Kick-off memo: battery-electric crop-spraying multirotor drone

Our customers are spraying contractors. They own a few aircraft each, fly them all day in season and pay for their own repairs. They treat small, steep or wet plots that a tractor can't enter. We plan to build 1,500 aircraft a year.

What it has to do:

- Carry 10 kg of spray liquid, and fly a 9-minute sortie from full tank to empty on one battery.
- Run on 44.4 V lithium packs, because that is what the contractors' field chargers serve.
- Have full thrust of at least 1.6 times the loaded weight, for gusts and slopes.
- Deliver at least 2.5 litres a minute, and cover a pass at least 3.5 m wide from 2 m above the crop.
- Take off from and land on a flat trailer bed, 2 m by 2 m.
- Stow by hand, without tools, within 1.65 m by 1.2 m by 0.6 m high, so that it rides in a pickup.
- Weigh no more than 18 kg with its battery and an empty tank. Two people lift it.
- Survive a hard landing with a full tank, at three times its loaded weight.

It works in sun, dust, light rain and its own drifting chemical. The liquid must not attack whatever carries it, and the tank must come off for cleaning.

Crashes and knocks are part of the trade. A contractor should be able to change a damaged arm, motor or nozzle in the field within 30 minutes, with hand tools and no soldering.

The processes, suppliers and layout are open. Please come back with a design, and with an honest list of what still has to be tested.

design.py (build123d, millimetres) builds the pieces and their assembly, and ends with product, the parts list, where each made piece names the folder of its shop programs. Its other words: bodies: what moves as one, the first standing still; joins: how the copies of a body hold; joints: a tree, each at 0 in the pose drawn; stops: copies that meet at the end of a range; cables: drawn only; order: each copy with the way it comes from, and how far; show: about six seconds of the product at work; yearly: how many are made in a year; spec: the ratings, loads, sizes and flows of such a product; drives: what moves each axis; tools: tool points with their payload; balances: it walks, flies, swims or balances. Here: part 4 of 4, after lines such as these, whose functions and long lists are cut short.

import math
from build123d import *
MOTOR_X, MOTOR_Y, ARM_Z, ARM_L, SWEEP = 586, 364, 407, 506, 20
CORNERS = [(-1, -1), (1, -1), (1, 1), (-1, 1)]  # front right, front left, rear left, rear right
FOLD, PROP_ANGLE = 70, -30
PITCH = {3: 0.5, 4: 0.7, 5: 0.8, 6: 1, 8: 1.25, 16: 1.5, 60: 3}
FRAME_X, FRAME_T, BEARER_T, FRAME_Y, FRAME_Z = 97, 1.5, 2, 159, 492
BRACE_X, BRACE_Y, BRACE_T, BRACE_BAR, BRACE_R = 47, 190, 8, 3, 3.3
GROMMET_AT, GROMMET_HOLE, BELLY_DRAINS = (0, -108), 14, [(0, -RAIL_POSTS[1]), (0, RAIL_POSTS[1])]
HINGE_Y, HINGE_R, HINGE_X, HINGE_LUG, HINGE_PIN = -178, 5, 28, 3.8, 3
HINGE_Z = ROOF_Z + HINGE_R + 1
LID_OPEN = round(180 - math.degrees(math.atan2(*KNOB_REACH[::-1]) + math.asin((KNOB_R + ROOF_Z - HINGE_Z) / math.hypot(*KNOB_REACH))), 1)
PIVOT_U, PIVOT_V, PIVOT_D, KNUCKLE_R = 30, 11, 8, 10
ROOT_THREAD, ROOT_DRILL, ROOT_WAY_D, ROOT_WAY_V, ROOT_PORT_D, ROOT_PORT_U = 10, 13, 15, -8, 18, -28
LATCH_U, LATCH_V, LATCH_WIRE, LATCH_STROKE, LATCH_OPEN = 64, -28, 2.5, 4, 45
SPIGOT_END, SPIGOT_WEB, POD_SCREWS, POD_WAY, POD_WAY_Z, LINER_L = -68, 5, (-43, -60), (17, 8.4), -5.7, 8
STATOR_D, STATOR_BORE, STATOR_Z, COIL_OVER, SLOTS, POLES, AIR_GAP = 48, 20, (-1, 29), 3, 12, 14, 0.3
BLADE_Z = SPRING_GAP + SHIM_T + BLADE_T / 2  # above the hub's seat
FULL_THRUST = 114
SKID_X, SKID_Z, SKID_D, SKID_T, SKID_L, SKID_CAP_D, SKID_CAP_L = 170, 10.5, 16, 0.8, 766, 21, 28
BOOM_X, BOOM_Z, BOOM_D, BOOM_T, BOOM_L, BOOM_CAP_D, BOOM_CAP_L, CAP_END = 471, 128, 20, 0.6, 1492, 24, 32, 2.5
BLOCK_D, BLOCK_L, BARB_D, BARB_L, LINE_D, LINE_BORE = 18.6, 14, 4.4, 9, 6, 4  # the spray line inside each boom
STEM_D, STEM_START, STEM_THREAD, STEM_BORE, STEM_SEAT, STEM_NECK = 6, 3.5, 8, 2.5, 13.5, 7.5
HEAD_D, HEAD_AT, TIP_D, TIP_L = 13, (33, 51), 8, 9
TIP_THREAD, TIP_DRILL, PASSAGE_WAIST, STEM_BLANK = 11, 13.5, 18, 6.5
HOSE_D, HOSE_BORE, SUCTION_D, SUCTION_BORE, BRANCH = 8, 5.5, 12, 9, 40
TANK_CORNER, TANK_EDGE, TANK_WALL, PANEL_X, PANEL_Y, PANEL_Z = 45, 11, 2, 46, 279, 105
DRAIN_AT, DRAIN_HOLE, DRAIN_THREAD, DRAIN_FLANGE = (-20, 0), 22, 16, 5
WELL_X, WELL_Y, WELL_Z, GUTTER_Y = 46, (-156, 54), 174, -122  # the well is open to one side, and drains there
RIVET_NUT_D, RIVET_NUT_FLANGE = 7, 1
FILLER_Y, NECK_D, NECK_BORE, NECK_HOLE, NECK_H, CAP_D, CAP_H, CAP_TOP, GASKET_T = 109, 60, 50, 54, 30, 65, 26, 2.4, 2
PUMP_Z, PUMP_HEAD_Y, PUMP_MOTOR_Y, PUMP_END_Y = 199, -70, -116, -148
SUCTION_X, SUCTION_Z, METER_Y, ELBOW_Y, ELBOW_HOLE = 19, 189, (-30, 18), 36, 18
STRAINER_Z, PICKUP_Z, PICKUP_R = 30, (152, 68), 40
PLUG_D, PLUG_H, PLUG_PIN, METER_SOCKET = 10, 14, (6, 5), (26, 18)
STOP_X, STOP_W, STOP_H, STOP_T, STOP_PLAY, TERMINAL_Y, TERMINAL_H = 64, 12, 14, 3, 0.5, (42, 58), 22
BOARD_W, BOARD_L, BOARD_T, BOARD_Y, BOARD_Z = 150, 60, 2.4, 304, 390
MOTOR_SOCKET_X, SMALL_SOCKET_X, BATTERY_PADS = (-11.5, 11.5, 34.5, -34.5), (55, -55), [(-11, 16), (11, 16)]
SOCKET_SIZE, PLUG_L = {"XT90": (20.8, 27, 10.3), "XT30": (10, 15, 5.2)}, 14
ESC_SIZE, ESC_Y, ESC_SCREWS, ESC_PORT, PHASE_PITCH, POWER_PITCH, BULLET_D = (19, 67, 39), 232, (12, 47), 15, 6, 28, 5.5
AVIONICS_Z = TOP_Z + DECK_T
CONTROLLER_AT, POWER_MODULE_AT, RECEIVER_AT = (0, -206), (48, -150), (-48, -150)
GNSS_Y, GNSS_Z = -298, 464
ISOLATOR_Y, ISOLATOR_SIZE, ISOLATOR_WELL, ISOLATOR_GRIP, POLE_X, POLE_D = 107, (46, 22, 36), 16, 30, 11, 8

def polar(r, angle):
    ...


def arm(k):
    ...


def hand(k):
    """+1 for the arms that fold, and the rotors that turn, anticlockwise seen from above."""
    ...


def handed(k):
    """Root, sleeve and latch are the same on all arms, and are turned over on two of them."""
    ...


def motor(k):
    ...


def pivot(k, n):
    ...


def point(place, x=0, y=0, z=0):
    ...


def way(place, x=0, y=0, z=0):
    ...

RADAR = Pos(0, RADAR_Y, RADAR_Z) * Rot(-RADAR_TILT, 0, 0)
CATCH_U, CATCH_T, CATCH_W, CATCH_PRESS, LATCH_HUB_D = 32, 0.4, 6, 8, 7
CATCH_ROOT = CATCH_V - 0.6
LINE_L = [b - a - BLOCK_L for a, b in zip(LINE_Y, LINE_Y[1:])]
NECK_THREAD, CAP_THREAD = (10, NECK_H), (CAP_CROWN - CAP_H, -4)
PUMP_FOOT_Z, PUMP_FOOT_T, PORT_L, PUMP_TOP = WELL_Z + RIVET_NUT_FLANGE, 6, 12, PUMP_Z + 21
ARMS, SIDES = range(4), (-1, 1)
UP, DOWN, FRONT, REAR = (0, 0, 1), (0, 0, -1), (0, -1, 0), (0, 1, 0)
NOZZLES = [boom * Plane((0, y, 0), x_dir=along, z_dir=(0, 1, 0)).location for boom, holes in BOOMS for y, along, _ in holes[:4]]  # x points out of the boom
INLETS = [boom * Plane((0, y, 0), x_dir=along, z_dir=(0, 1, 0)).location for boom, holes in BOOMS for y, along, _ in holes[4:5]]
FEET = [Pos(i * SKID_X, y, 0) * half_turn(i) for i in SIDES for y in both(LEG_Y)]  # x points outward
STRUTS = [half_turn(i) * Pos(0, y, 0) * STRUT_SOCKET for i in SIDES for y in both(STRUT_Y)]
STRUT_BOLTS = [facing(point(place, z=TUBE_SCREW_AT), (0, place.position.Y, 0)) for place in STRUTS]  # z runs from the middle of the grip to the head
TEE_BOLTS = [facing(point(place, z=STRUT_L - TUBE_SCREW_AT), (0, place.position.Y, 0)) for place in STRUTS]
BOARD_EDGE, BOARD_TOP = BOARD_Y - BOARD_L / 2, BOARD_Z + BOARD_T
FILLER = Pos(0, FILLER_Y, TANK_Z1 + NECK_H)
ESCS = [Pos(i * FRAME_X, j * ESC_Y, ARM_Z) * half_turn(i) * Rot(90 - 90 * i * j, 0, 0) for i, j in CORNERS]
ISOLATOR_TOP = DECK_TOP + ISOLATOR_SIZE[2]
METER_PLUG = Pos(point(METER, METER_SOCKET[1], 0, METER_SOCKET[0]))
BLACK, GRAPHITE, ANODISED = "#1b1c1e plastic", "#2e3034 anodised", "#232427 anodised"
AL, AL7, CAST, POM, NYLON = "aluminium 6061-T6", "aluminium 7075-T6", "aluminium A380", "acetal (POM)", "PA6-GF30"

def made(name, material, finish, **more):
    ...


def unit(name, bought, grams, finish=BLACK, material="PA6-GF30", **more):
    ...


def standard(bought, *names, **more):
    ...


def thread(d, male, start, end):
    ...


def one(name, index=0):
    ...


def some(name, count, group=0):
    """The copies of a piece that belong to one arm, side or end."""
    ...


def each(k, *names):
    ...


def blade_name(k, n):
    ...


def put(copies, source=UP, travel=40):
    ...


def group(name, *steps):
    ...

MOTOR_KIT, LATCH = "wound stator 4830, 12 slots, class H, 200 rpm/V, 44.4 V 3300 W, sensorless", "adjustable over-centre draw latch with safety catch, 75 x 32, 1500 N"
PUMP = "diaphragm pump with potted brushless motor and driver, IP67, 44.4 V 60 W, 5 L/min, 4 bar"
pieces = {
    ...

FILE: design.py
    **made("Nozzle body", POM, BLACK, threads=[thread(STEM_D, True, (0, 0, STEM_START), (0, 0, STEM_START + STEM_THREAD)),
                                               thread(TIP_D, False, (0, 0, HEAD_AT[1]), (0, 0, HEAD_AT[1] - TIP_THREAD))]),
    **made("Tank", "HDPE", "#f4f4f1 plastic"), **made("Filler neck", "HDPE", "#f4f4f1 plastic", threads=[thread(NECK_D, True, (0, 0, NECK_THREAD[1]), (0, 0, NECK_THREAD[0]))]),
    **made("Filler cap", "PP", "#d8281c plastic", threads=[thread(NECK_D, False, (0, 0, CAP_THREAD[0]), (0, 0, CAP_THREAD[1]))]), **made("Cap gasket", "rubber FKM", "black rubber"),
    **made("Tie rail", AL, ANODISED), **made("Saddle", NYLON, BLACK), **made("Hanger", NYLON, BLACK), **made("Pin spacer", NYLON, BLACK), **made("Tank pin", AL, ANODISED),
    **made("Battery pad", "rubber EPDM", "black rubber"), **made("Distribution board", "FR4", "black plastic"),
    **unit("Motor stator", MOTOR_KIT, 193, "steel", "electrical steel M270-35A"), **unit("Motor winding", MOTOR_KIT, 91, "copper", "copper"),
    **unit("Magnet rotor", "outrunner rotor ring 55 x 35, 14 magnets N45UH, nickel plated", 117, "chrome", "mild steel S235"),
    **unit("Speed controller", "potted sensorless motor controller (ESC) 44.4 V 60 A, 80 A peak, with current limit and stop on signal loss, IP67", 74, ANODISED, AL,
           threads=[thread(3, False, (0, y, 0), (-6, y, 0)) for y in ESC_SCREWS]),
    **unit("Phase plug", "4 mm bullet plug in an insulating sleeve, 80 A", 1.5, material="PA6"),
    **unit("Fold spring", "disc spring DIN 2093 A16, 16 x 8.2 x 0.9, free height 1.25, 1000 N at 1.0", 1, "stainless steel", "stainless spring steel 301"),
    **unit("Fold screw washer", "large washer ISO 7093 M5, 15 x 5.3 x 1.2", 1.5, "stainless steel", "stainless steel 304"),
    **unit("Pivot screw washer", "large washer ISO 7093 M4, 12 x 4.3 x 1", 0.8, "stainless steel", "stainless steel 304"),
    **unit("Tank clip", "R-clip, 2 mm wire, for a 10 mm pin", 2.4, "stainless steel", "stainless spring steel 301", flexible=True),
    **unit("Pivot spring", "bowed spring washer 12.4 x 18 x 0.5, free height 1.4, 45 N at 0.9", 0.5, "stainless steel", "stainless spring steel 301", flexible=True),
    **unit("Friction washer", "nylon shim washer 12 x 18 x 0.5", 0.1, "white plastic", "PA6"),
    **unit("Latch base", LATCH, 10, "stainless steel", "stainless steel 304"), **unit("Latch lever", LATCH, 17, "stainless steel", "stainless steel 304"),
    **unit("Latch catch", LATCH, 0.7, "stainless steel", "stainless spring steel 301", flexible=True),
    **unit("Grip", "foam rubber handle grip 19 x 8 x 150", 14, "black rubber", "foam"), **unit("Grommet", "rubber grommet 10 x 14 x 1", 1, "black rubber", "rubber EPDM"),
    **unit("Cable bush", "rubber cable bush 10 x 15 x 8", 0.9, "black rubber", "rubber EPDM"), **unit("Cable liner", "oval polyurethane cable sleeve 17 x 8, 8 long", 0.3, material="TPU"),
    **unit("Nozzle tip", "hollow-cone nozzle M8 with check valve and seal, 0.4 L/min at 3 bar", 1, material=POM, threads=[thread(TIP_D, True, (0, 0, 0), (0, 0, -TIP_L))]),
    **unit("Hose fitting", "push-in stud fitting 8 mm, M6, coated with thread sealant", 3, material=POM, threads=[thread(STEM_D, True, (0, 0, BOOM_D / 2), (0, 0, STEM_START))]),
    **{name: piece for size, length in zip(("Long", "Short", "Middle"), LINE_L)
       for name, piece in unit(size + " line", f"polyurethane hose 6 x 4, 10 bar, {length} long", round(0.019 * length, 1), material="TPU", tube=LINE_D).items()},
    **unit("Drain boss", "spin-weld tank fitting M16x1.5", 4, "#f4f4f1 plastic", "HDPE", threads=[thread(DRAIN_THREAD, False, (0, 0, -DRAIN_FLANGE), (0, 0, TANK_WALL))]),
    **unit("Drain plug", "screw plug M16x1.5 with FKM seal", 3, "#f4f4f1 plastic", "PP", threads=[thread(DRAIN_THREAD, True, (0, 0, 0), (0, 0, DRAIN_FLANGE + TANK_WALL))]),
    **unit("Vent valve", "duckbill vent valve for a 4 mm hole", 0.2, "black rubber", "rubber FKM"), **unit("Cable clip", "self-adhesive nylon cable clip 12 x 21", 0.7, material="PA6"),
    **unit("Pump plug", "sealed round plug, 4 poles, 60 V 3 A", 3, material="PA6"), **unit("Meter plug", "sealed round plug, 3 poles, 60 V 3 A", 3, material="PA6"),
    **unit("Feed hose", "polyurethane hose 8 x 5.5, 10 bar", 18, material="TPU", tube=HOSE_D), **unit("Suction hose", "polyurethane hose 12 x 9, 50 long", 3, material="TPU"),
    **unit("Dip tube", "polyurethane hose 12 x 9, 130 long", 8, "white plastic", "TPU", tube=SUCTION_D),
    **unit("Strainer", "weighted push-in suction strainer 12 mm, 50 mesh", 16, "stainless steel", "stainless steel 316"),
    **unit("Tank elbow", "push-in tank elbow 12 mm with FKM sealing bung", 10, material="PP"), **unit("Y fitting", "push-in Y fitting, 12 mm stem to 2 x 8 mm", 10, material=POM),
    **unit("Flow meter", "turbine flow meter 5 V, 0.3 to 6 L/min, 12 mm push-in", 24, "white plastic", POM),
    **unit("Pump", PUMP, 260), **unit("Pump rotor", PUMP, 70, ANODISED, AL),
    **unit("Rivet nut", "sealed closed-end rivet nut M5", 1, "stainless steel", "stainless steel 304", threads=[thread(5, False, (0, 0, RIVET_NUT_FLANGE), (0, 0, -10))]),
    **unit("Battery", "lithium polymer battery 12S 44.4 V 16 Ah 710 Wh 20 C, with handle, protection board, thermistor and slow 250 A fuse (60 V DC) at its terminals", 4220, "#33363b plastic", "PC"),
    **unit("Battery strap", "webbing strap 20 x 650 with cam buckle", 18, material="fabric"),
    **unit("Motor socket", "XT90PW-M shrouded socket 90 A", 8, "#e8b51c plastic", "PA6"), **unit("Motor plug", "XT90 plug 90 A", 7, "#e8b51c plastic", "PA6"),
    **unit("Supply socket", "XT30PW-F socket 15 A", 2, "#e8b51c plastic", "PA6"), **unit("Supply plug", "XT30 plug 15 A", 2, "#e8b51c plastic", "PA6"),
    **unit("Battery socket", "shrouded anti-spark panel socket, two 8 mm pins, 300 A", 42, "#e8b51c plastic", "PA6"),
    **unit("Battery plug", "touch-proof anti-spark plug with pull handle, two 8 mm sleeves, 300 A", 40, "#e8b51c plastic", "PA6"),
    **unit("Flight controller", "flight controller 5 V 5 W, with inertial unit, barometer, flight limits and landing on radio loss", 70, ANODISED, AL), **unit("Power module", "power module 44.4 V to 5 V 3 A, with voltage sensing", 32, ANODISED, AL),
    **unit("Radio receiver", "2.4 GHz control and telemetry receiver 5 V 1 W", 14, material="ABS"), **unit("Satellite receiver", "GNSS receiver with compass 5 V 0.5 W", 32, material="ABS"),
    **unit("Terrain radar", "24 GHz terrain radar 5 V 1.5 W, CAN", 40, material="ABS"),
    **standard("BEARING 688", "Bearing inner ring", "Bearing outer ring"), **standard("NYLON M8", "Fold washer"), **standard("MAGNET 10x3", "Lid magnet"),
    **standard("STANDOFF M3x8", "Board standoff"), **standard("CLINCH M4", "Bowl nut", "Stop nut"), **standard("CLINCH M3", "Battery socket nut"),
    # The roots hold to the plates by friction on their masked seats: the screws are class 10.9, zinc-flake coated, and tightened to 3.3 N m
    **standard("ISO7380 M4x10 10.9", "Deck screw, thread lock", "Top plate screw, thread lock", finish="zinc steel"),
    **standard("ISO7380 M4x8 10.9", "Frame screw, thread lock", finish="zinc steel"),
    **{name: piece for size, names in {
        "ISO7380 M3x8": ("Latch screw, thread lock", "Pod cover screw, thread lock", "Board screw, nylon patch", "Battery socket screw, nylon patch"),
        "ISO7380 M3x6": ("Controller screw, thread lock",), "ISO7380 M3x20": ("Tee bolt",), "ISO7380 M3x25": ("Hub screw, thread lock", "Socket bolt"),
        "ISO7380 M4x6": ("Pod screw, thread lock",),
        "ISO7380 M4x8": ("Motor screw, thread lock", "Shaft screw, thread lock", "Bowl screw, nylon patch", "Stop screw, nylon patch"),
        "ISO7380 M4x10": ("Post screw, thread lock", "Arm screw, thread lock", "Cover screw, nylon patch"),
        "ISO7380 M4x12": ("Handle bolt",), "ISO7380 M4x20": ("Pivot screw, thread lock",), "ISO7380 M4x25": ("Keel screw, nylon patch",), "ISO7380 M4x30": ("Leg bolt", "Gear bolt"),
        "ISO7380 M5x8": ("Fold screw, thread lock",),
        "ISO7380 M5x12": ("Tank screw, nylon patch",), "ISO10511 M3": ("Socket nut", "Tee nut"), "ISO10511 M4": ("Gear nut", "Leg nut", "Handle nut"),
        "ISO7089 M4": ("Keel washer", "Gear washer"), "DIN137 M4": ("Cover washer",), "ISO2338 3x60": ("Lid pin",),
    }.items() for name, piece in standard(size, *names, finish="stainless steel").items()},
}

bodies = {"frame": ["Deck-1"], "lid": ["Battery lid-1", "Lid knob-1", *some("Lid magnet", 2, 1)], "cap": ["Filler cap-1", "Cap gasket-1", "Vent valve-1"], "pump": ["Pump rotor-1"]}
joints = [
    {"name": "battery lid", "type": "hinge", "on": "frame", "moves": "lid", "at": (0, HINGE_Y, HINGE_Z), "axis": (1, 0, 0), "range": [0, LID_OPEN], "holds_by": "hand"},
    {"name": "filler cap", "type": "screw", "on": "frame", "moves": "cap", "at": point(FILLER), "axis": UP, "pitch": PITCH[NECK_D], "range": [0, 2640], "comes_out": True},
    {"name": "pump", "type": "hinge", "on": "frame", "moves": "pump", "at": (0, PUMP_END_Y, PUMP_Z), "axis": (0, 1, 0)},
]
stops = [{"joint": "battery lid", "at": 0, "between": ["Battery lid-1", "Tail cover-1"]}, {"joint": "battery lid", "at": LID_OPEN, "between": ["Lid knob-1", "Canopy-1"]}]
drives = [{"joint": "pump", "by": ["Pump-1", "Pump rotor-1"], "rated": 0.15, "peak": 0.3, "speed": 18000}]
DECK_NUTS = some("Board standoff", 4) + some("Bowl nut", 4) + some("Stop nut", 4) + some("Battery socket nut", 2)
joins = [
    ["Lid pin-1", "Canopy-1", "glue"], ["Lid knob-1", "Battery lid-1", "glue"], ["Filler neck-1", "Tank-1", "weld"], ["Drain boss-1", "Tank-1", "weld"], ["Cap gasket-1", "Filler cap-1", "press"],
    ["Grommet-1", "Belly-1", "press"], ["Vent valve-1", "Filler cap-1", "press"], ["Tank elbow-1", "Tank-1", "press"],
    ["Dip tube-1", "Tank elbow-1", "press"], ["Strainer-1", "Dip tube-1", "press"], ["Flow meter-1", "Tank elbow-1", "press"],
    ["Suction hose-1", "Flow meter-1", "press"], ["Suction hose-1", "Pump-1", "press"], ["Y fitting-1", "Pump-1", "press"],
    *[[one("Feed hose", n), port, "press"] for n in (0, 1) for port in ("Y fitting-1", one("Hose fitting", n))],
    *[[copy, one("Speed controller", k), "press"] for k in ARMS for copy in some("Phase plug", 3, k)],
    ["Battery plug-1", "Battery socket-1", "press"], ["Pump plug-1", "Pump-1", "press"], ["Meter plug-1", "Flow meter-1", "press"],
    *[[one(kind + " socket", n), other, how] for kind, count in (("Motor", 4), ("Supply", 2)) for n in range(count)
      for other, how in (("Distribution board-1", "solder"), (one(kind + " plug", n), "press"))],
    *[[copy, "Top plate-1", "glue"] for copy in ("Flight controller-1", "Power module-1", "Radio receiver-1")],
    *[[copy, "Nose bowl-1", "glue"] for copy in ("Satellite receiver-1", "Terrain radar-1")],
    *[[copy, "Tank-1", "crimp"] for copy in some("Rivet nut", 10)], *[[copy, "Deck-1", "press"] for copy in DECK_NUTS],
    *[[copy, cover, "glue"] for n, cover in enumerate(("Tail cover-1", "Battery lid-1")) for copy in some("Lid magnet", 2, n)],
]
BOOM_NAMES = ("Right boom-1", "Left boom-1")


def spray_line(n):
    """The blocks and hoses in one boom, from the nose to the tail."""
    ends, blocks, longs = some("End block", 2, n), some("Line block", 3, n), some("Long line", 2, n)
    return [ends[0], longs[0], blocks[0], one("Short line", n), blocks[1], one("Middle line", n), blocks[2], longs[1], ends[1]]


for n in (0, 1):
    joins += [[one("Grip", n), one("Handle", n), "press"], [one("Battery pad", n), "Deck-1", "glue"],
              [one("Battery strap", n), "Battery-1", "tie"], [one("Battery strap", n), "Deck-1", "tie"],  # drawn tight by its cam buckle
              *[[copy, one("Side frame", n), "glue"] for copy in some("Cable clip", 2, n)],
              *[[a, b, "press"] for a, b in zip(spray_line(n), spray_line(n)[1:])],
              [one("Tank clip", n), one("Tank pin", n), "clamp"], *[[copy, one("Saddle", n), "glue"] for copy in some("Pin spacer", 2, n)],
              *[[one("Strut", m), other, "glue"] for m in (2 * n, 2 * n + 1) for other in (one("Gear bracket", n), one("Strut tee", m))],
              *[[copy, one("Skid", n), "glue"] for copy in some("Skid tee", 2, n) + some("Skid cap", 2, n)],
              *[[copy, BOOM_NAMES[n], "glue"] for copy in some("Strut tee", 2, n) + some("Boom cap", 2, n) + some("Nozzle collar", 4, n) + [one("Inlet collar", n)]]]
for k in ARMS:
    a = k + 1
    bodies[f"arm {a}"] = (each(k, "Arm sleeve", "Nut plate", "Arm tube", "Latch base", "Motor pod", "Cable liner", "Pod cover", "Motor base", "Motor stator", "Motor winding", "Bearing spacer")
                          + each(k, "Arm pin", "Fold pin", "Fold screw washer", "Fold screw, thread lock")
                          + [c for name in ("Arm bush", "Arm screw, thread lock", "Fold spring", "Latch screw, thread lock", "Pod screw, thread lock", "Pod cover screw, thread lock", "Bearing outer ring")
                             for c in some(name, 2, k)] + some("Motor screw, thread lock", 4, k))
    bodies[f"latch {a}"], bodies[f"catch {a}"] = each(k, "Latch lever"), each(k, "Latch catch")
    bodies[f"rotor {a}"] = (each(k, "Motor bell", "Magnet rotor", "Motor shaft", "Shaft spacer", "Shaft retainer", "Shaft screw, thread lock", "Propeller hub", "Hub plate")
                            + [c for name in ("Bearing inner ring", "Hub screw, thread lock", "Pivot screw, thread lock", "Pivot screw washer", "Pivot spring", "Pivot bush") for c in some(name, 2, k)] + some("Friction washer", 4, k))
    joints += [
        # The latch holds the arm spread, and the sprung friction washers hold it folded
        {"name": f"fold {a}", "type": "hinge", "on": "frame", "moves": f"arm {a}", "at": point(handed(k), PIVOT_U, PIVOT_V), "axis": (0, 0, hand(k)), "range": [0, FOLD],
         "after": {f"latch {a}.slide": LATCH_STROKE, f"latch {a}.turn": LATCH_OPEN, f"catch {a}": CATCH_PRESS}, "holds_by": [one("Fold washer", 2 * k + 1), one("Arm sleeve", k)]},
        {"name": f"latch {a}", "type": "turn-slide", "on": f"arm {a}", "moves": f"latch {a}", "at": point(handed(k), LATCH_U, LATCH_V), "axis": way(arm(k), -1), "about": (0, 0, hand(k)),
         "range": {"slide": [0, LATCH_STROKE], "turn": [0, LATCH_OPEN]}, "after": {f"catch {a}": CATCH_PRESS, f"latch {a}.slide": LATCH_STROKE}, "holds_by": each(k, "Latch base", "Latch lever")},
        {"name": f"catch {a}", "type": "hinge", "on": f"arm {a}", "moves": f"catch {a}", "at": point(handed(k), CATCH_U, CATCH_ROOT - CATCH_T / 2), "axis": (0, 0, hand(k)),
         "range": [0, CATCH_PRESS], "flexes": one("Latch catch", k)},
        {"name": f"rotor {a}", "type": "hinge", "on": f"arm {a}", "moves": f"rotor {a}", "at": point(motor(k)), "axis": (0, 0, hand(k))},
    ]
    for n in (0, 1):
        name = f"blade {a}{'ab'[n]}"
        bodies[name] = [blade_name(k, n)]
        # The pivot spring presses this pair together. The range is that of folding, and has no stop
        joints.append({"name": name, "type": "hinge", "on": f"rotor {a}", "moves": name, "at": point(pivot(k, n), z=BLADE_Z), "axis": UP, "range": [-90, 90],
                       "holds_by": [one("Friction washer", 4 * k + 2 * n + 1), blade_name(k, n)]})
    stops += [{"joint": f"fold {a}", "at": at, "between": each(k, "Arm sleeve", "Arm root")} for at in (0, FOLD)]
    stops += [{"joint": f"latch {a}.slide", "at": at, "between": each(k, "Latch lever", "Latch base")} for at in (0, LATCH_STROKE)]
    drives.append({"joint": f"rotor {a}", "by": each(k, "Motor stator", "Magnet rotor"), "rated": 2.2, "peak": 3.5, "speed": 45600})
    joins += [[*each(k, "Motor stator", "Motor base"), "glue"], [*each(k, "Magnet rotor", "Motor bell"), "glue"], [*each(k, "Motor shaft", "Motor bell"), "press"],
              [*each(k, "Cable bush", "Arm root"), "glue"], [*each(k, "Cable liner", "Motor pod"), "glue"], [*each(k, "Nut plate", "Arm sleeve"), "glue"],
              *[[copy, other, "glue"] for copy in some("Arm bush", 2, k) for other in each(k, "Arm tube", "Arm sleeve")]]


def arm_steps(k):
    """Builds motor and arm aside, and pins them to their root."""
    out, back, inner = way(arm(k), 1), way(arm(k), -1), way(handed(k), 0, -1)
    lower, upper = ([one(name, 2 * k + n) for name in ("Bearing outer ring", "Bearing inner ring")] for n in (0, 1))
    bell, drive, whole = (f"{name} {k + 1}" for name in ("bell", "motor", "arm"))
    return [
        group(bell, put(one("Motor bell", k)), put(one("Motor shaft", k), UP, 50), put(one("Magnet rotor", k), DOWN, 45)),
        group(drive, put(one("Motor base", k)), put(upper, DOWN), put(each(k, "Bearing spacer", "Shaft spacer"), DOWN), put(lower, DOWN), put(each(k, "Motor stator", "Motor winding")),
              put("@" + bell, UP, 45), put(one("Shaft retainer", k), DOWN), put(one("Shaft screw, thread lock", k), DOWN)),
        group(whole, put(one("Motor pod", k)), put(one("Cable liner", k), back, 50), put("@" + drive), put(some("Motor screw, thread lock", 4, k), DOWN),
              put(one("Pod cover", k), DOWN), put(some("Pod cover screw, thread lock", 2, k), DOWN),
              put(one("Arm tube", k), back), put(some("Pod screw, thread lock", 2, k)), put(some("Arm bush", 2, k), way(handed(k), 0, 1)), put(one("Arm pin", k)),
              put(one("Arm sleeve", k), back, 90), put(one("Arm screw, thread lock", 2 * k), DOWN), put(one("Arm screw, thread lock", 2 * k + 1)), put(one("Nut plate", k), back, 70)),
        put(one("Cable bush", k), out, 12), put(one("Fold washer", 2 * k)), put(one("Fold washer", 2 * k + 1), DOWN), put("@" + whole, out), put(one("Fold pin", k), UP, 50),
        *[put(copy, DOWN, 20) for copy in some("Fold spring", 2, k) + each(k, "Fold screw washer", "Fold screw, thread lock")],
        {"put": some("Phase plug", 3, k), "path": [way(ESCS[k], 0, -8), way(ESCS[k], -15), way(ESCS[k], 0, 220)]},
        {"put": each(k, "Latch base", "Latch lever", "Latch catch"), "path": [way(arm(k), -LATCH_STROKE), way(handed(k), 0, -25)]}, put(some("Latch screw, thread lock", 2, k), inner, 20),
    ]


def gear_steps(n):
    """Builds the skid and the boom of one side aside, and plugs them onto the legs and into their bracket."""
    i, skid, boom, line = SIDES[n], f"skid {n + 1}", f"boom {n + 1}", f"line {n + 1}"
    feet, struts, nozzles = FEET[2 * n:2 * n + 2], STRUTS[2 * n:2 * n + 2], NOZZLES[4 * n:4 * n + 4]

    def slide(copy, place, length):
        return put(copy, (0, math.copysign(1, place.position.Y), 0), length / 2 - abs(place.position.Y) + 40)

    collars = sorted([(one("Inlet collar", n), INLETS[n]), *zip(some("Strut tee", 2, n), struts), *zip(some("Nozzle collar", 4, n), nozzles)], key=lambda c: abs(c[1].position.Y))
    return [
        group(skid, put(one("Skid", n)), *[slide(c, p, SKID_L) for c, p in zip(some("Skid tee", 2, n), feet)], *[put(c, (0, j, 0)) for c, j in zip(some("Skid cap", 2, n), SIDES)]),
        put("@" + skid, DOWN), put(some("Socket bolt", 2, n), (i, 0, 0)), put(some("Socket nut", 2, n), (-i, 0, 0), 12),
        group(line, *[put(copy, REAR, 20) for copy in spray_line(n)]),
        group(boom, put(BOOM_NAMES[n]), *[slide(c, p, BOOM_L) for c, p in collars], put("@" + line, REAR, BOOM_L),
              put(some("Nozzle body", 4, n), way(nozzles[0], 1), 20), put(some("Nozzle tip", 4, n), way(nozzles[0], 1), 20), put(one("Hose fitting", n), way(INLETS[n], 1), 20),
              *[put(c, (0, j, 0)) for c, j in zip(some("Boom cap", 2, n), SIDES)], put(some("Strut", 2, n), way(struts[0], z=-1)),
              *[put(one(name, m), way(TEE_BOLTS[m], z=side), 25) for m in (2 * n, 2 * n + 1) for name, side in (("Tee bolt", 1), ("Tee nut", -1))]),
        put("@" + boom, way(struts[0], z=1)),
        *[put(one(name, 4 + m), way(STRUT_BOLTS[m], z=side), travel) for m in (2 * n, 2 * n + 1) for name, side, travel in (("Socket bolt", 1, 35), ("Socket nut", -1, 8))],
    ]


def propeller_steps(k):
    shims, name = some("Friction washer", 4, k), f"propeller {k + 1}"
    return [group(name, put(one("Propeller hub", k)), put(some("Pivot bush", 2, k)), put(some("Pivot spring", 2, k)), put(shims[::2]), put([blade_name(k, n) for n in (0, 1)]), put(shims[1::2]),
                  put(one("Hub plate", k)), put(some("Pivot screw washer", 2, k)), put(some("Pivot screw, thread lock", 2, k))), put("@" + name), put(some("Hub screw, thread lock", 2, k))]


order = [
    {"put": ["Deck-1"]}, put(DECK_NUTS, DOWN, 20), put(some("Arm root", 4) + some("Cross brace", 2)),
    put(some("Deck screw, thread lock", 20), DOWN), put(some("Post", 8), DOWN), put(some("Post screw, thread lock", 8)),
    *[put(one("Side frame", n), (i, 0, 0)) for n, i in enumerate(SIDES)],
    *[put(some("Handle bearer", 2, n), (0, j, 0)) for n, j in enumerate(SIDES)],
    *[put(some("Frame screw, thread lock", 4, k), (CORNERS[k][0], 0, 0)) for k in ARMS], put(some("Battery pad", 2)),
    put(some("Speed controller", 4)), *[put(some("Controller screw, thread lock", 2, k), (CORNERS[k][0], 0, 0)) for k in ARMS],
    put(some("Battery stop", 2) + ["Battery socket-1"]), put(some("Stop screw, nylon patch", 4) + some("Battery socket screw, nylon patch", 2)),
    *[put(some("Cable clip", 2, n), (-i, 0, 0)) for n, i in enumerate(SIDES)],
    group("board", put("Distribution board-1"), put(some("Motor socket", 4) + some("Supply socket", 2))), put("@board"), put(some("Board screw, nylon patch", 4)),
    put(some("Motor plug", 4) + some("Supply plug", 2), FRONT, 12),
    *[step for n in (0, 1) for step in (
        group(f"top plate {n + 1}", put(one("Top plate", n)), put(some("Post", 4, 2 + n)), put(some("Post screw, thread lock", 4, 2 + n), DOWN)),
        put(f"@top plate {n + 1}"))],
    put(some("Top plate screw, thread lock", 20)), put(["Flight controller-1", "Power module-1", "Radio receiver-1"]),
    {"put": some("Battery strap", 2), "in_place": "threaded"},  # while the deck's underside is open; they are buckled over the battery later
    group("belly", put("Belly-1"), put("Grommet-1", DOWN, 10)), put("@belly", DOWN, 60), put(some("Keel rail", 2), DOWN), put(some("Hanger", 2), DOWN),
    put(some("Short crush tube", 8), DOWN), put(some("Keel washer", 8), DOWN), put(some("Keel screw, nylon patch", 8), DOWN),
    *[step for n, j in enumerate(SIDES) for step in (
        group(f"handle {n + 1}", put(one("Handle", n)), {"put": [one("Grip", n)], "along": one("Handle", n)}), put(f"@handle {n + 1}", (0, j, 0), 60),
        *[put(some(name, 2, 2 * n + m), (side * i * j, 0, 0), 12) for m, i in enumerate(SIDES) for name, side in (("Handle bolt", 1), ("Handle nut", -1))])],
    *[step for n, i in enumerate(SIDES) for step in (
        put(one("Gear bracket", n), (i, 0, 0)), put(some("Long crush tube", 2, n), (i, 0, 0)), put(some("Gear washer", 2, n), (i, 0, 0)), put(some("Gear bolt", 2, n), (i, 0, 0), 50),
        put(some("Gear nut", 2, n), (-i, 0, 0), 20))],
    put(some("Leg", 2), DOWN), *[put(some(name, 2, n), (0, side * j, 0), 32) for n, j in enumerate(SIDES) for name, side in (("Leg bolt", 1), ("Leg nut", -1))],
    *gear_steps(0), *gear_steps(1), *[step for k in ARMS for step in arm_steps(k)],
    group("pump", put("Tank elbow-1"), put("Flow meter-1", FRONT), put("Suction hose-1", FRONT), put(["Pump-1", "Pump rotor-1"], FRONT),
          put("Y fitting-1", REAR, 14)),

    group("cap", put("Filler cap-1"), put("Cap gasket-1", DOWN), put("Vent valve-1")),
    *[group(f"saddle {n + 1}", put(one("Saddle", n)), *[put(copy, (i, 0, 0)) for copy, i in zip(some("Pin spacer", 2, n), SIDES)]) for n in (0, 1)],
    group("tank", put("Tank-1"), put("Filler neck-1"), put("Drain boss-1", DOWN, 15), put("Drain plug-1", DOWN, 15), put(some("Rivet nut", 10)),
          {"put": ["Dip tube-1"], "in_place": "threaded"}, {"put": ["Strainer-1"], "along": "Dip tube-1"},  # both are fed in through the elbow's hole
          put("@pump", UP, 200), put(some("Tie rail", 2)), put("@saddle 1", UP, 90), put("@saddle 2", UP, 90), put(some("Tank screw, nylon patch", 10)), put("@cap")),
    # With the aircraft on its skids the tank slides in from the nose, and is lifted onto its two pins
    {"put": ["@tank"], "path": [(0, 0, -12), (0, -800, 0)]}, put(some("Tank pin", 2), (-1, 0, 0), 160), *[put(one("Tank clip", n), (0, j, 0), 22) for n, j in enumerate(SIDES)],
    {"put": some("Feed hose", 2), "in_place": "threaded"},  # bent by hand and pushed into its two ports
    {"put": ["Pump plug-1", "Meter plug-1"], "path": [(0, 0, 20), (500, 0, 0)]},
    put("Nose bowl-1", UP, 100), put(some("Cover washer", 4)), put(some("Bowl screw, nylon patch", 4)), put(["Satellite receiver-1", "Terrain radar-1"]), put("Canopy-1", UP, 120), put("Tail cover-1", UP, 130),
    put(some("Cover washer", 12)[4:]), put(some("Cover screw, nylon patch", 8)), put(some("Lid magnet", 2)),
    put("Battery-1", UP, 130), put("Battery plug-1", UP, 90),
    group("lid", put("Battery lid-1"), put("Lid knob-1"), put(some("Lid magnet", 2, 1), DOWN)), put("@lid"), put("Lid pin-1", (1, 0, 0), 90),
    *[step for k in ARMS for step in propeller_steps(k)],
]

# Electrics
# 44.4 V rail: battery (12S, 16 Ah, 320 A) -> 4 AWG leads -> 300 A anti-spark plug, which is the isolator -> varnished distribution board;
#   110 A in loaded hover, and 292 A at most, for seconds. The battery's protection board cuts a short circuit, and the 250 A fuse at its terminals does so if the board fails.
#   Each motor: XT90 on the board -> two 12 AWG leads (27 A in hover) -> speed controller on a handle bearer, which limits the current to 73 A (3.5 N m)
#     -> three bullet plugs -> three 12 AWG phase leads (38 A in hover) through root, sleeve and tube -> winding.
#     The phase leads are part of the stator, and their plugs pass every hole on the way, so an arm or a motor is changed without soldering.
#   Pump, 1.5 A: 3 A fuse and XT30 on the board -> twin lead through the belly's grommet -> pump plug -> the pump's own driver.
#   Power module, 0.4 A: 3 A fuse and XT30 on the board -> twin lead.
# 5 V rail, 3 A: power module -> flight controller, which feeds the radio receiver, satellite receiver, radar and flow meter through their signal cables.
#   The controller sends a throttle signal to each speed controller and to the pump. The motors have no brakes or encoders, and the stop command comes by radio.
#   If the radio link fails, the flight controller lands and stops the motors; if its throttle signal is lost, each speed controller stops its motor.
RED, BLACK_LEAD, LEAD_R = "#b3201a plastic", "black rubber", 32


def cable(d, finish, *runs, start, end):
    """Runs are (body, place, points); start and end are directions."""
    through = [[body, point(place, *p)] for body, place, points in runs for p in points]
    through[0].append(start)
    through[-1].append(end)
    return {"d": d, "finish": finish, "through": through}


def in_frame(*points):
    return "frame", Pos(), points


def turning_down(x, y, z):
    """The quarter circle in which a battery lead comes from the front and goes down onto this point."""
    return [(x, y - LEAD_R + polar(LEAD_R, a)[0], z + polar(LEAD_R, a)[1]) for a in (90, 60, 30, 0)]


# u, v, z along an arm. From the root's bush to the tube the leads lie in a coil 112 long; the folded arm needs 107.
THROUGH_ROOT = [(-24, 21), (-24.5, 9), (-17, -2.5), (-2, ROOT_WAY_V), (10, ROOT_WAY_V), (21, ROOT_WAY_V)]
SLACK_COIL = [(34, -10, 4), (46, -3, 10), (58, 10, 6), (70, 11, -3), (82, 0, -10), (95, -8, -5)]


def phase_lead(k, n):
    """n = -1, 0, 1. The three lie in a triangle in bush and coil, stacked past the arm pin, and side by side in the spigot."""
    s, body, (i, j) = hand(k), f"arm {k + 1}", CORNERS[k]
    dv, dz, low = (-1.3 if n else 2.5), 2.2 * n, POD_WAY_Z - 1.2
    rise = (4.5 * n, 4.5 * n, 3.5 * n, dz, dz, dz)
    return cable(4.4, BLACK_LEAD, in_frame((i * (FRAME_X - ESC_PORT), j * (ESC_Y - 10), ARM_Z + n * PHASE_PITCH)),
                 ("frame", arm(k), [(u, s * (v + dv * (u > -20)), z) for (u, v), z in zip(THROUGH_ROOT, rise)]),
                 (body, arm(k), [(u, s * (v + dv), z + dz) for u, v, z in SLACK_COIL] + [(u, -7.5 * s, 4.5 * n) for u in (109, 124, 170)]),
                 (body, motor(k), [(u, 4.5 * n * s, low) for u in (-130, -70, -45, -29)] + [(-20, 4.5 * n * s, STATOR_Z[0] - COIL_OVER - 1.5)]),
                 start=(0, -j, 0), end=way(motor(k), 1, 0, 0.3))


cables = []
PLUG_Y, PLUG_Z = BOARD_EDGE - PLUG_L, BOARD_TOP + SOCKET_SIZE["XT90"][2] / 2
PORT_Y, PORT_Z = CONTROLLER_AT[1] + 26, AVIONICS_Z + 8
for k, (i, j) in enumerate(CORNERS):
    port = i * (FRAME_X - ESC_PORT)
    for pole, finish in ((-1, BLACK_LEAD), (1, RED)):
        x, z, level = MOTOR_SOCKET_X[k] + pole * 5.2, ARM_Z + pole * 2.5, ARM_Z + pole * POWER_PITCH / 2
        route = ([(x + i, 238, (2 * PLUG_Z + level) / 3), (i * 47, 215, (PLUG_Z + 3 * level) / 4)] if j > 0 else
                 [(x + i * 5, 228, z - 3), (i * 29, BRACE_Y, z), (i * 30, 156, z - 4), (i * 45, 126, z - 4), (i * 74, 104, z - 2), (i * 87, 66, z), (i * 87, -10, z), (i * 87, -80, z),
                  (i * 73, -112, z), (i * 44, -129, z), (i * 31, -156, z), (i * 30, -BRACE_Y, z), (i * 43, -209, (z + level) / 2)])
        cables.append(cable(4.4, finish, in_frame((x, PLUG_Y, PLUG_Z), *route, (i * 64, j * 210, level), (i * 77.5, j * 218, level), (port, j * ESC_Y, level)), start=FRONT, end=(0, j, 0)))
    x, level = i * (14 if j < 0 else 8), ARM_Z + 10
    route = ([(i * 21, -158, 423), (i * 32, -167, 415)] if j < 0 else
             [(i * 14, -156, 420), (i * 44, -118, 419), (i * 76, -108, 419), (i * 86, -76, 419), (i * 86, 0, 419), (i * 86, 70, 419), (i * 68, 108, 418), (i * 44, 128, 417), (i * 37, 158, 414)])
    cables.append(cable(2, "white plastic", in_frame((x, PORT_Y, PORT_Z), (x, -168, 435), *route, (i * 37, j * BRACE_Y, 413), (i * 48, j * 204, level), (i * 76, j * 211, level),
                                                     (port + i * 5, j * 221, level), (port + i * 6, j * ESC_Y, level)), start=REAR, end=(0, j, 0)))
    cables += [phase_lead(k, n) for n in (-1, 0, 1)]
for (x, y), finish in zip(BATTERY_PADS, (BLACK_LEAD, RED)):
    i, z = math.copysign(1, x), ISOLATOR_TOP + ISOLATOR_GRIP
    cables += [cable(10.5, finish, in_frame((i * POLE_X, TERMINAL_Y[1], z + LEAD_R), *turning_down(i * POLE_X, ISOLATOR_Y, z)), start=REAR, end=DOWN),
               cable(10.5, finish, in_frame((i * POLE_X, ISOLATOR_Y + ISOLATOR_SIZE[1] / 2, 404), (i * 9, 152, 412), (i * 6.5, BRACE_Y, 422.5), (i * 8, 235, 424), (i * 10, 270, 424.4),
                                            *turning_down(x, y + BOARD_Y, BOARD_TOP)), start=REAR, end=DOWN)]
SMALL_Z = BOARD_TOP + SOCKET_SIZE["XT30"][2] / 2
gx, gy = GROMMET_AT
cables += [
    cable(3.5, BLACK_LEAD, in_frame((SMALL_SOCKET_X[0], PLUG_Y, SMALL_Z), (48, 226, 388), (37, BRACE_Y, 398), (46, 140, 389), (74, 106, 389), (82, 70, 389), (82, -10, 389), (82, -80, 391), (77, -106, 402),
                                    (58, -109, 417), (48, -114, 434), (48, -128, 439)), start=FRONT, end=FRONT),
    cable(4, BLACK_LEAD, in_frame((SMALL_SOCKET_X[1], PLUG_Y, SMALL_Z), (-47, 238, 389), (-36, 210, 373), (-24, 150, 362), (-10, 0, 360), (gx - 2, gy + 24, 358),
                                  (gx - 2, gy, 338), (gx - 2, gy, 320), (gx - 2, gy, PUMP_TOP + PLUG_H)), start=FRONT, end=DOWN),
    cable(2, BLACK_LEAD, in_frame((-2, PORT_Y, PORT_Z), (-2, -168, 434), (0, -160, 400), (1, -150, 372), (gx + 2.2, gy - 12, 354),
                                  (gx + 2.2, gy - 1.5, 338), (gx + 2.2, gy - 1.5, 320), (gx + 2.2, gy - 1.5, PUMP_TOP + PLUG_H)), start=REAR, end=DOWN),
    cable(2, BLACK_LEAD, in_frame((2, PORT_Y, PORT_Z), (2, -168, 434), (4, -158, 400), (5, -146, 373), (gx + 3, gy - 9, 356), (gx + 2.2, gy + 1.5, 338), (gx + 2.2, gy + 1.5, 320),
                                  (3, gy + 2, 262), (5, -88, 238), (4, -66, 230), (0, -45, 230), (12, -18, 238), point(METER_PLUG, z=PLUG_H)), start=REAR, end=DOWN),
    cable(2.5, BLACK_LEAD, in_frame((48, -170, 439), (48, -186, 439), (44, -196, 439), (34, -200, 439)), start=FRONT, end=(-1, 0, 0)),
    cable(2.5, BLACK_LEAD, in_frame((-48, -170, 438), (-48, -186, 438), (-44, -196, 438), (-34, -200, 438)), start=FRONT, end=(1, 0, 0)),
    cable(3, BLACK_LEAD, in_frame((0, GNSS_Y + 25, GNSS_Z + 4), (0, -258, 464), (0, -246, 447), (0, CONTROLLER_AT[1] - 24, PORT_Z)), start=REAR, end=REAR),
    cable(3, BLACK_LEAD, in_frame(point(RADAR, 18, 19, 7), (24, -340, 410), (24, -280, 432), (16, -250, PORT_Z), (15, CONTROLLER_AT[1] - 24, PORT_Z)), start=way(RADAR, 0, 1), end=REAR),
]


def all_arms(name, value, motion=""):
    return {f"{name} {k + 1}{motion}": value for k in ARMS}


def blades_at(angle):
    return {f"blade {k + 1}{letter}": sign * angle for k in ARMS for letter, sign in (("a", 1), ("b", -1))}


PARKED = {f"rotor {k + 1}": 4320 - FOLD - hand(k) * (90 * CORNERS[k][1] + 90 + PROP_ANGLE) for k in ARMS}
product = {
    "name": "Crop-spraying quadcopter drone",
    "yearly": 1500,
    "pieces": pieces, "bodies": bodies, "joins": joins, "joints": joints, "stops": stops, "drives": drives, "order": order, "cables": cables,
    "tools": [{"on": "Tank-1", "at": (0, 0, WELL_Z - TANK_WALL), "payload_kg": 10}],  # a full tank
    "balances": True,
    "show": [
        {"move": all_arms("rotor", 720), "seconds": 1},
        {"move": {**all_arms("rotor", 3600), "pump": 2160}, "seconds": 3, "steady": True},
        {"move": {**PARKED, **all_arms("catch", CATCH_PRESS)}, "seconds": 1},
        {"move": all_arms("latch", LATCH_STROKE, ".slide"), "seconds": 0.3},
        {"move": {**blades_at(82), **all_arms("latch", LATCH_OPEN, ".turn")}, "seconds": 0.6},
        {"move": {**all_arms("fold", FOLD), "battery lid": LID_OPEN}, "seconds": 1.2},
    ],
    "spec": {
        "grams": 13600,
        "volts": 44.4, "watts": 3600, "run_hours": 0.15,  # the mean of one sortie, from 10 litres to an empty tank
        "use": "outdoor", "rpm": 5650,
        "loads": [{"on": "Hub plate-1", "newtons": FULL_THRUST, "way": UP}, {"in": "Line block-1", "bar": 4}],  # all arms, and both booms, are alike
        "flows": [{"of": "water", "bar": 3, "in": (SUCTION_X, 0, STRAINER_Z + 15), "out": point(NOZZLES[n], HEAD_AT[1] - 3), "bore": 1.5} for n in (0, 7)],
    },
}
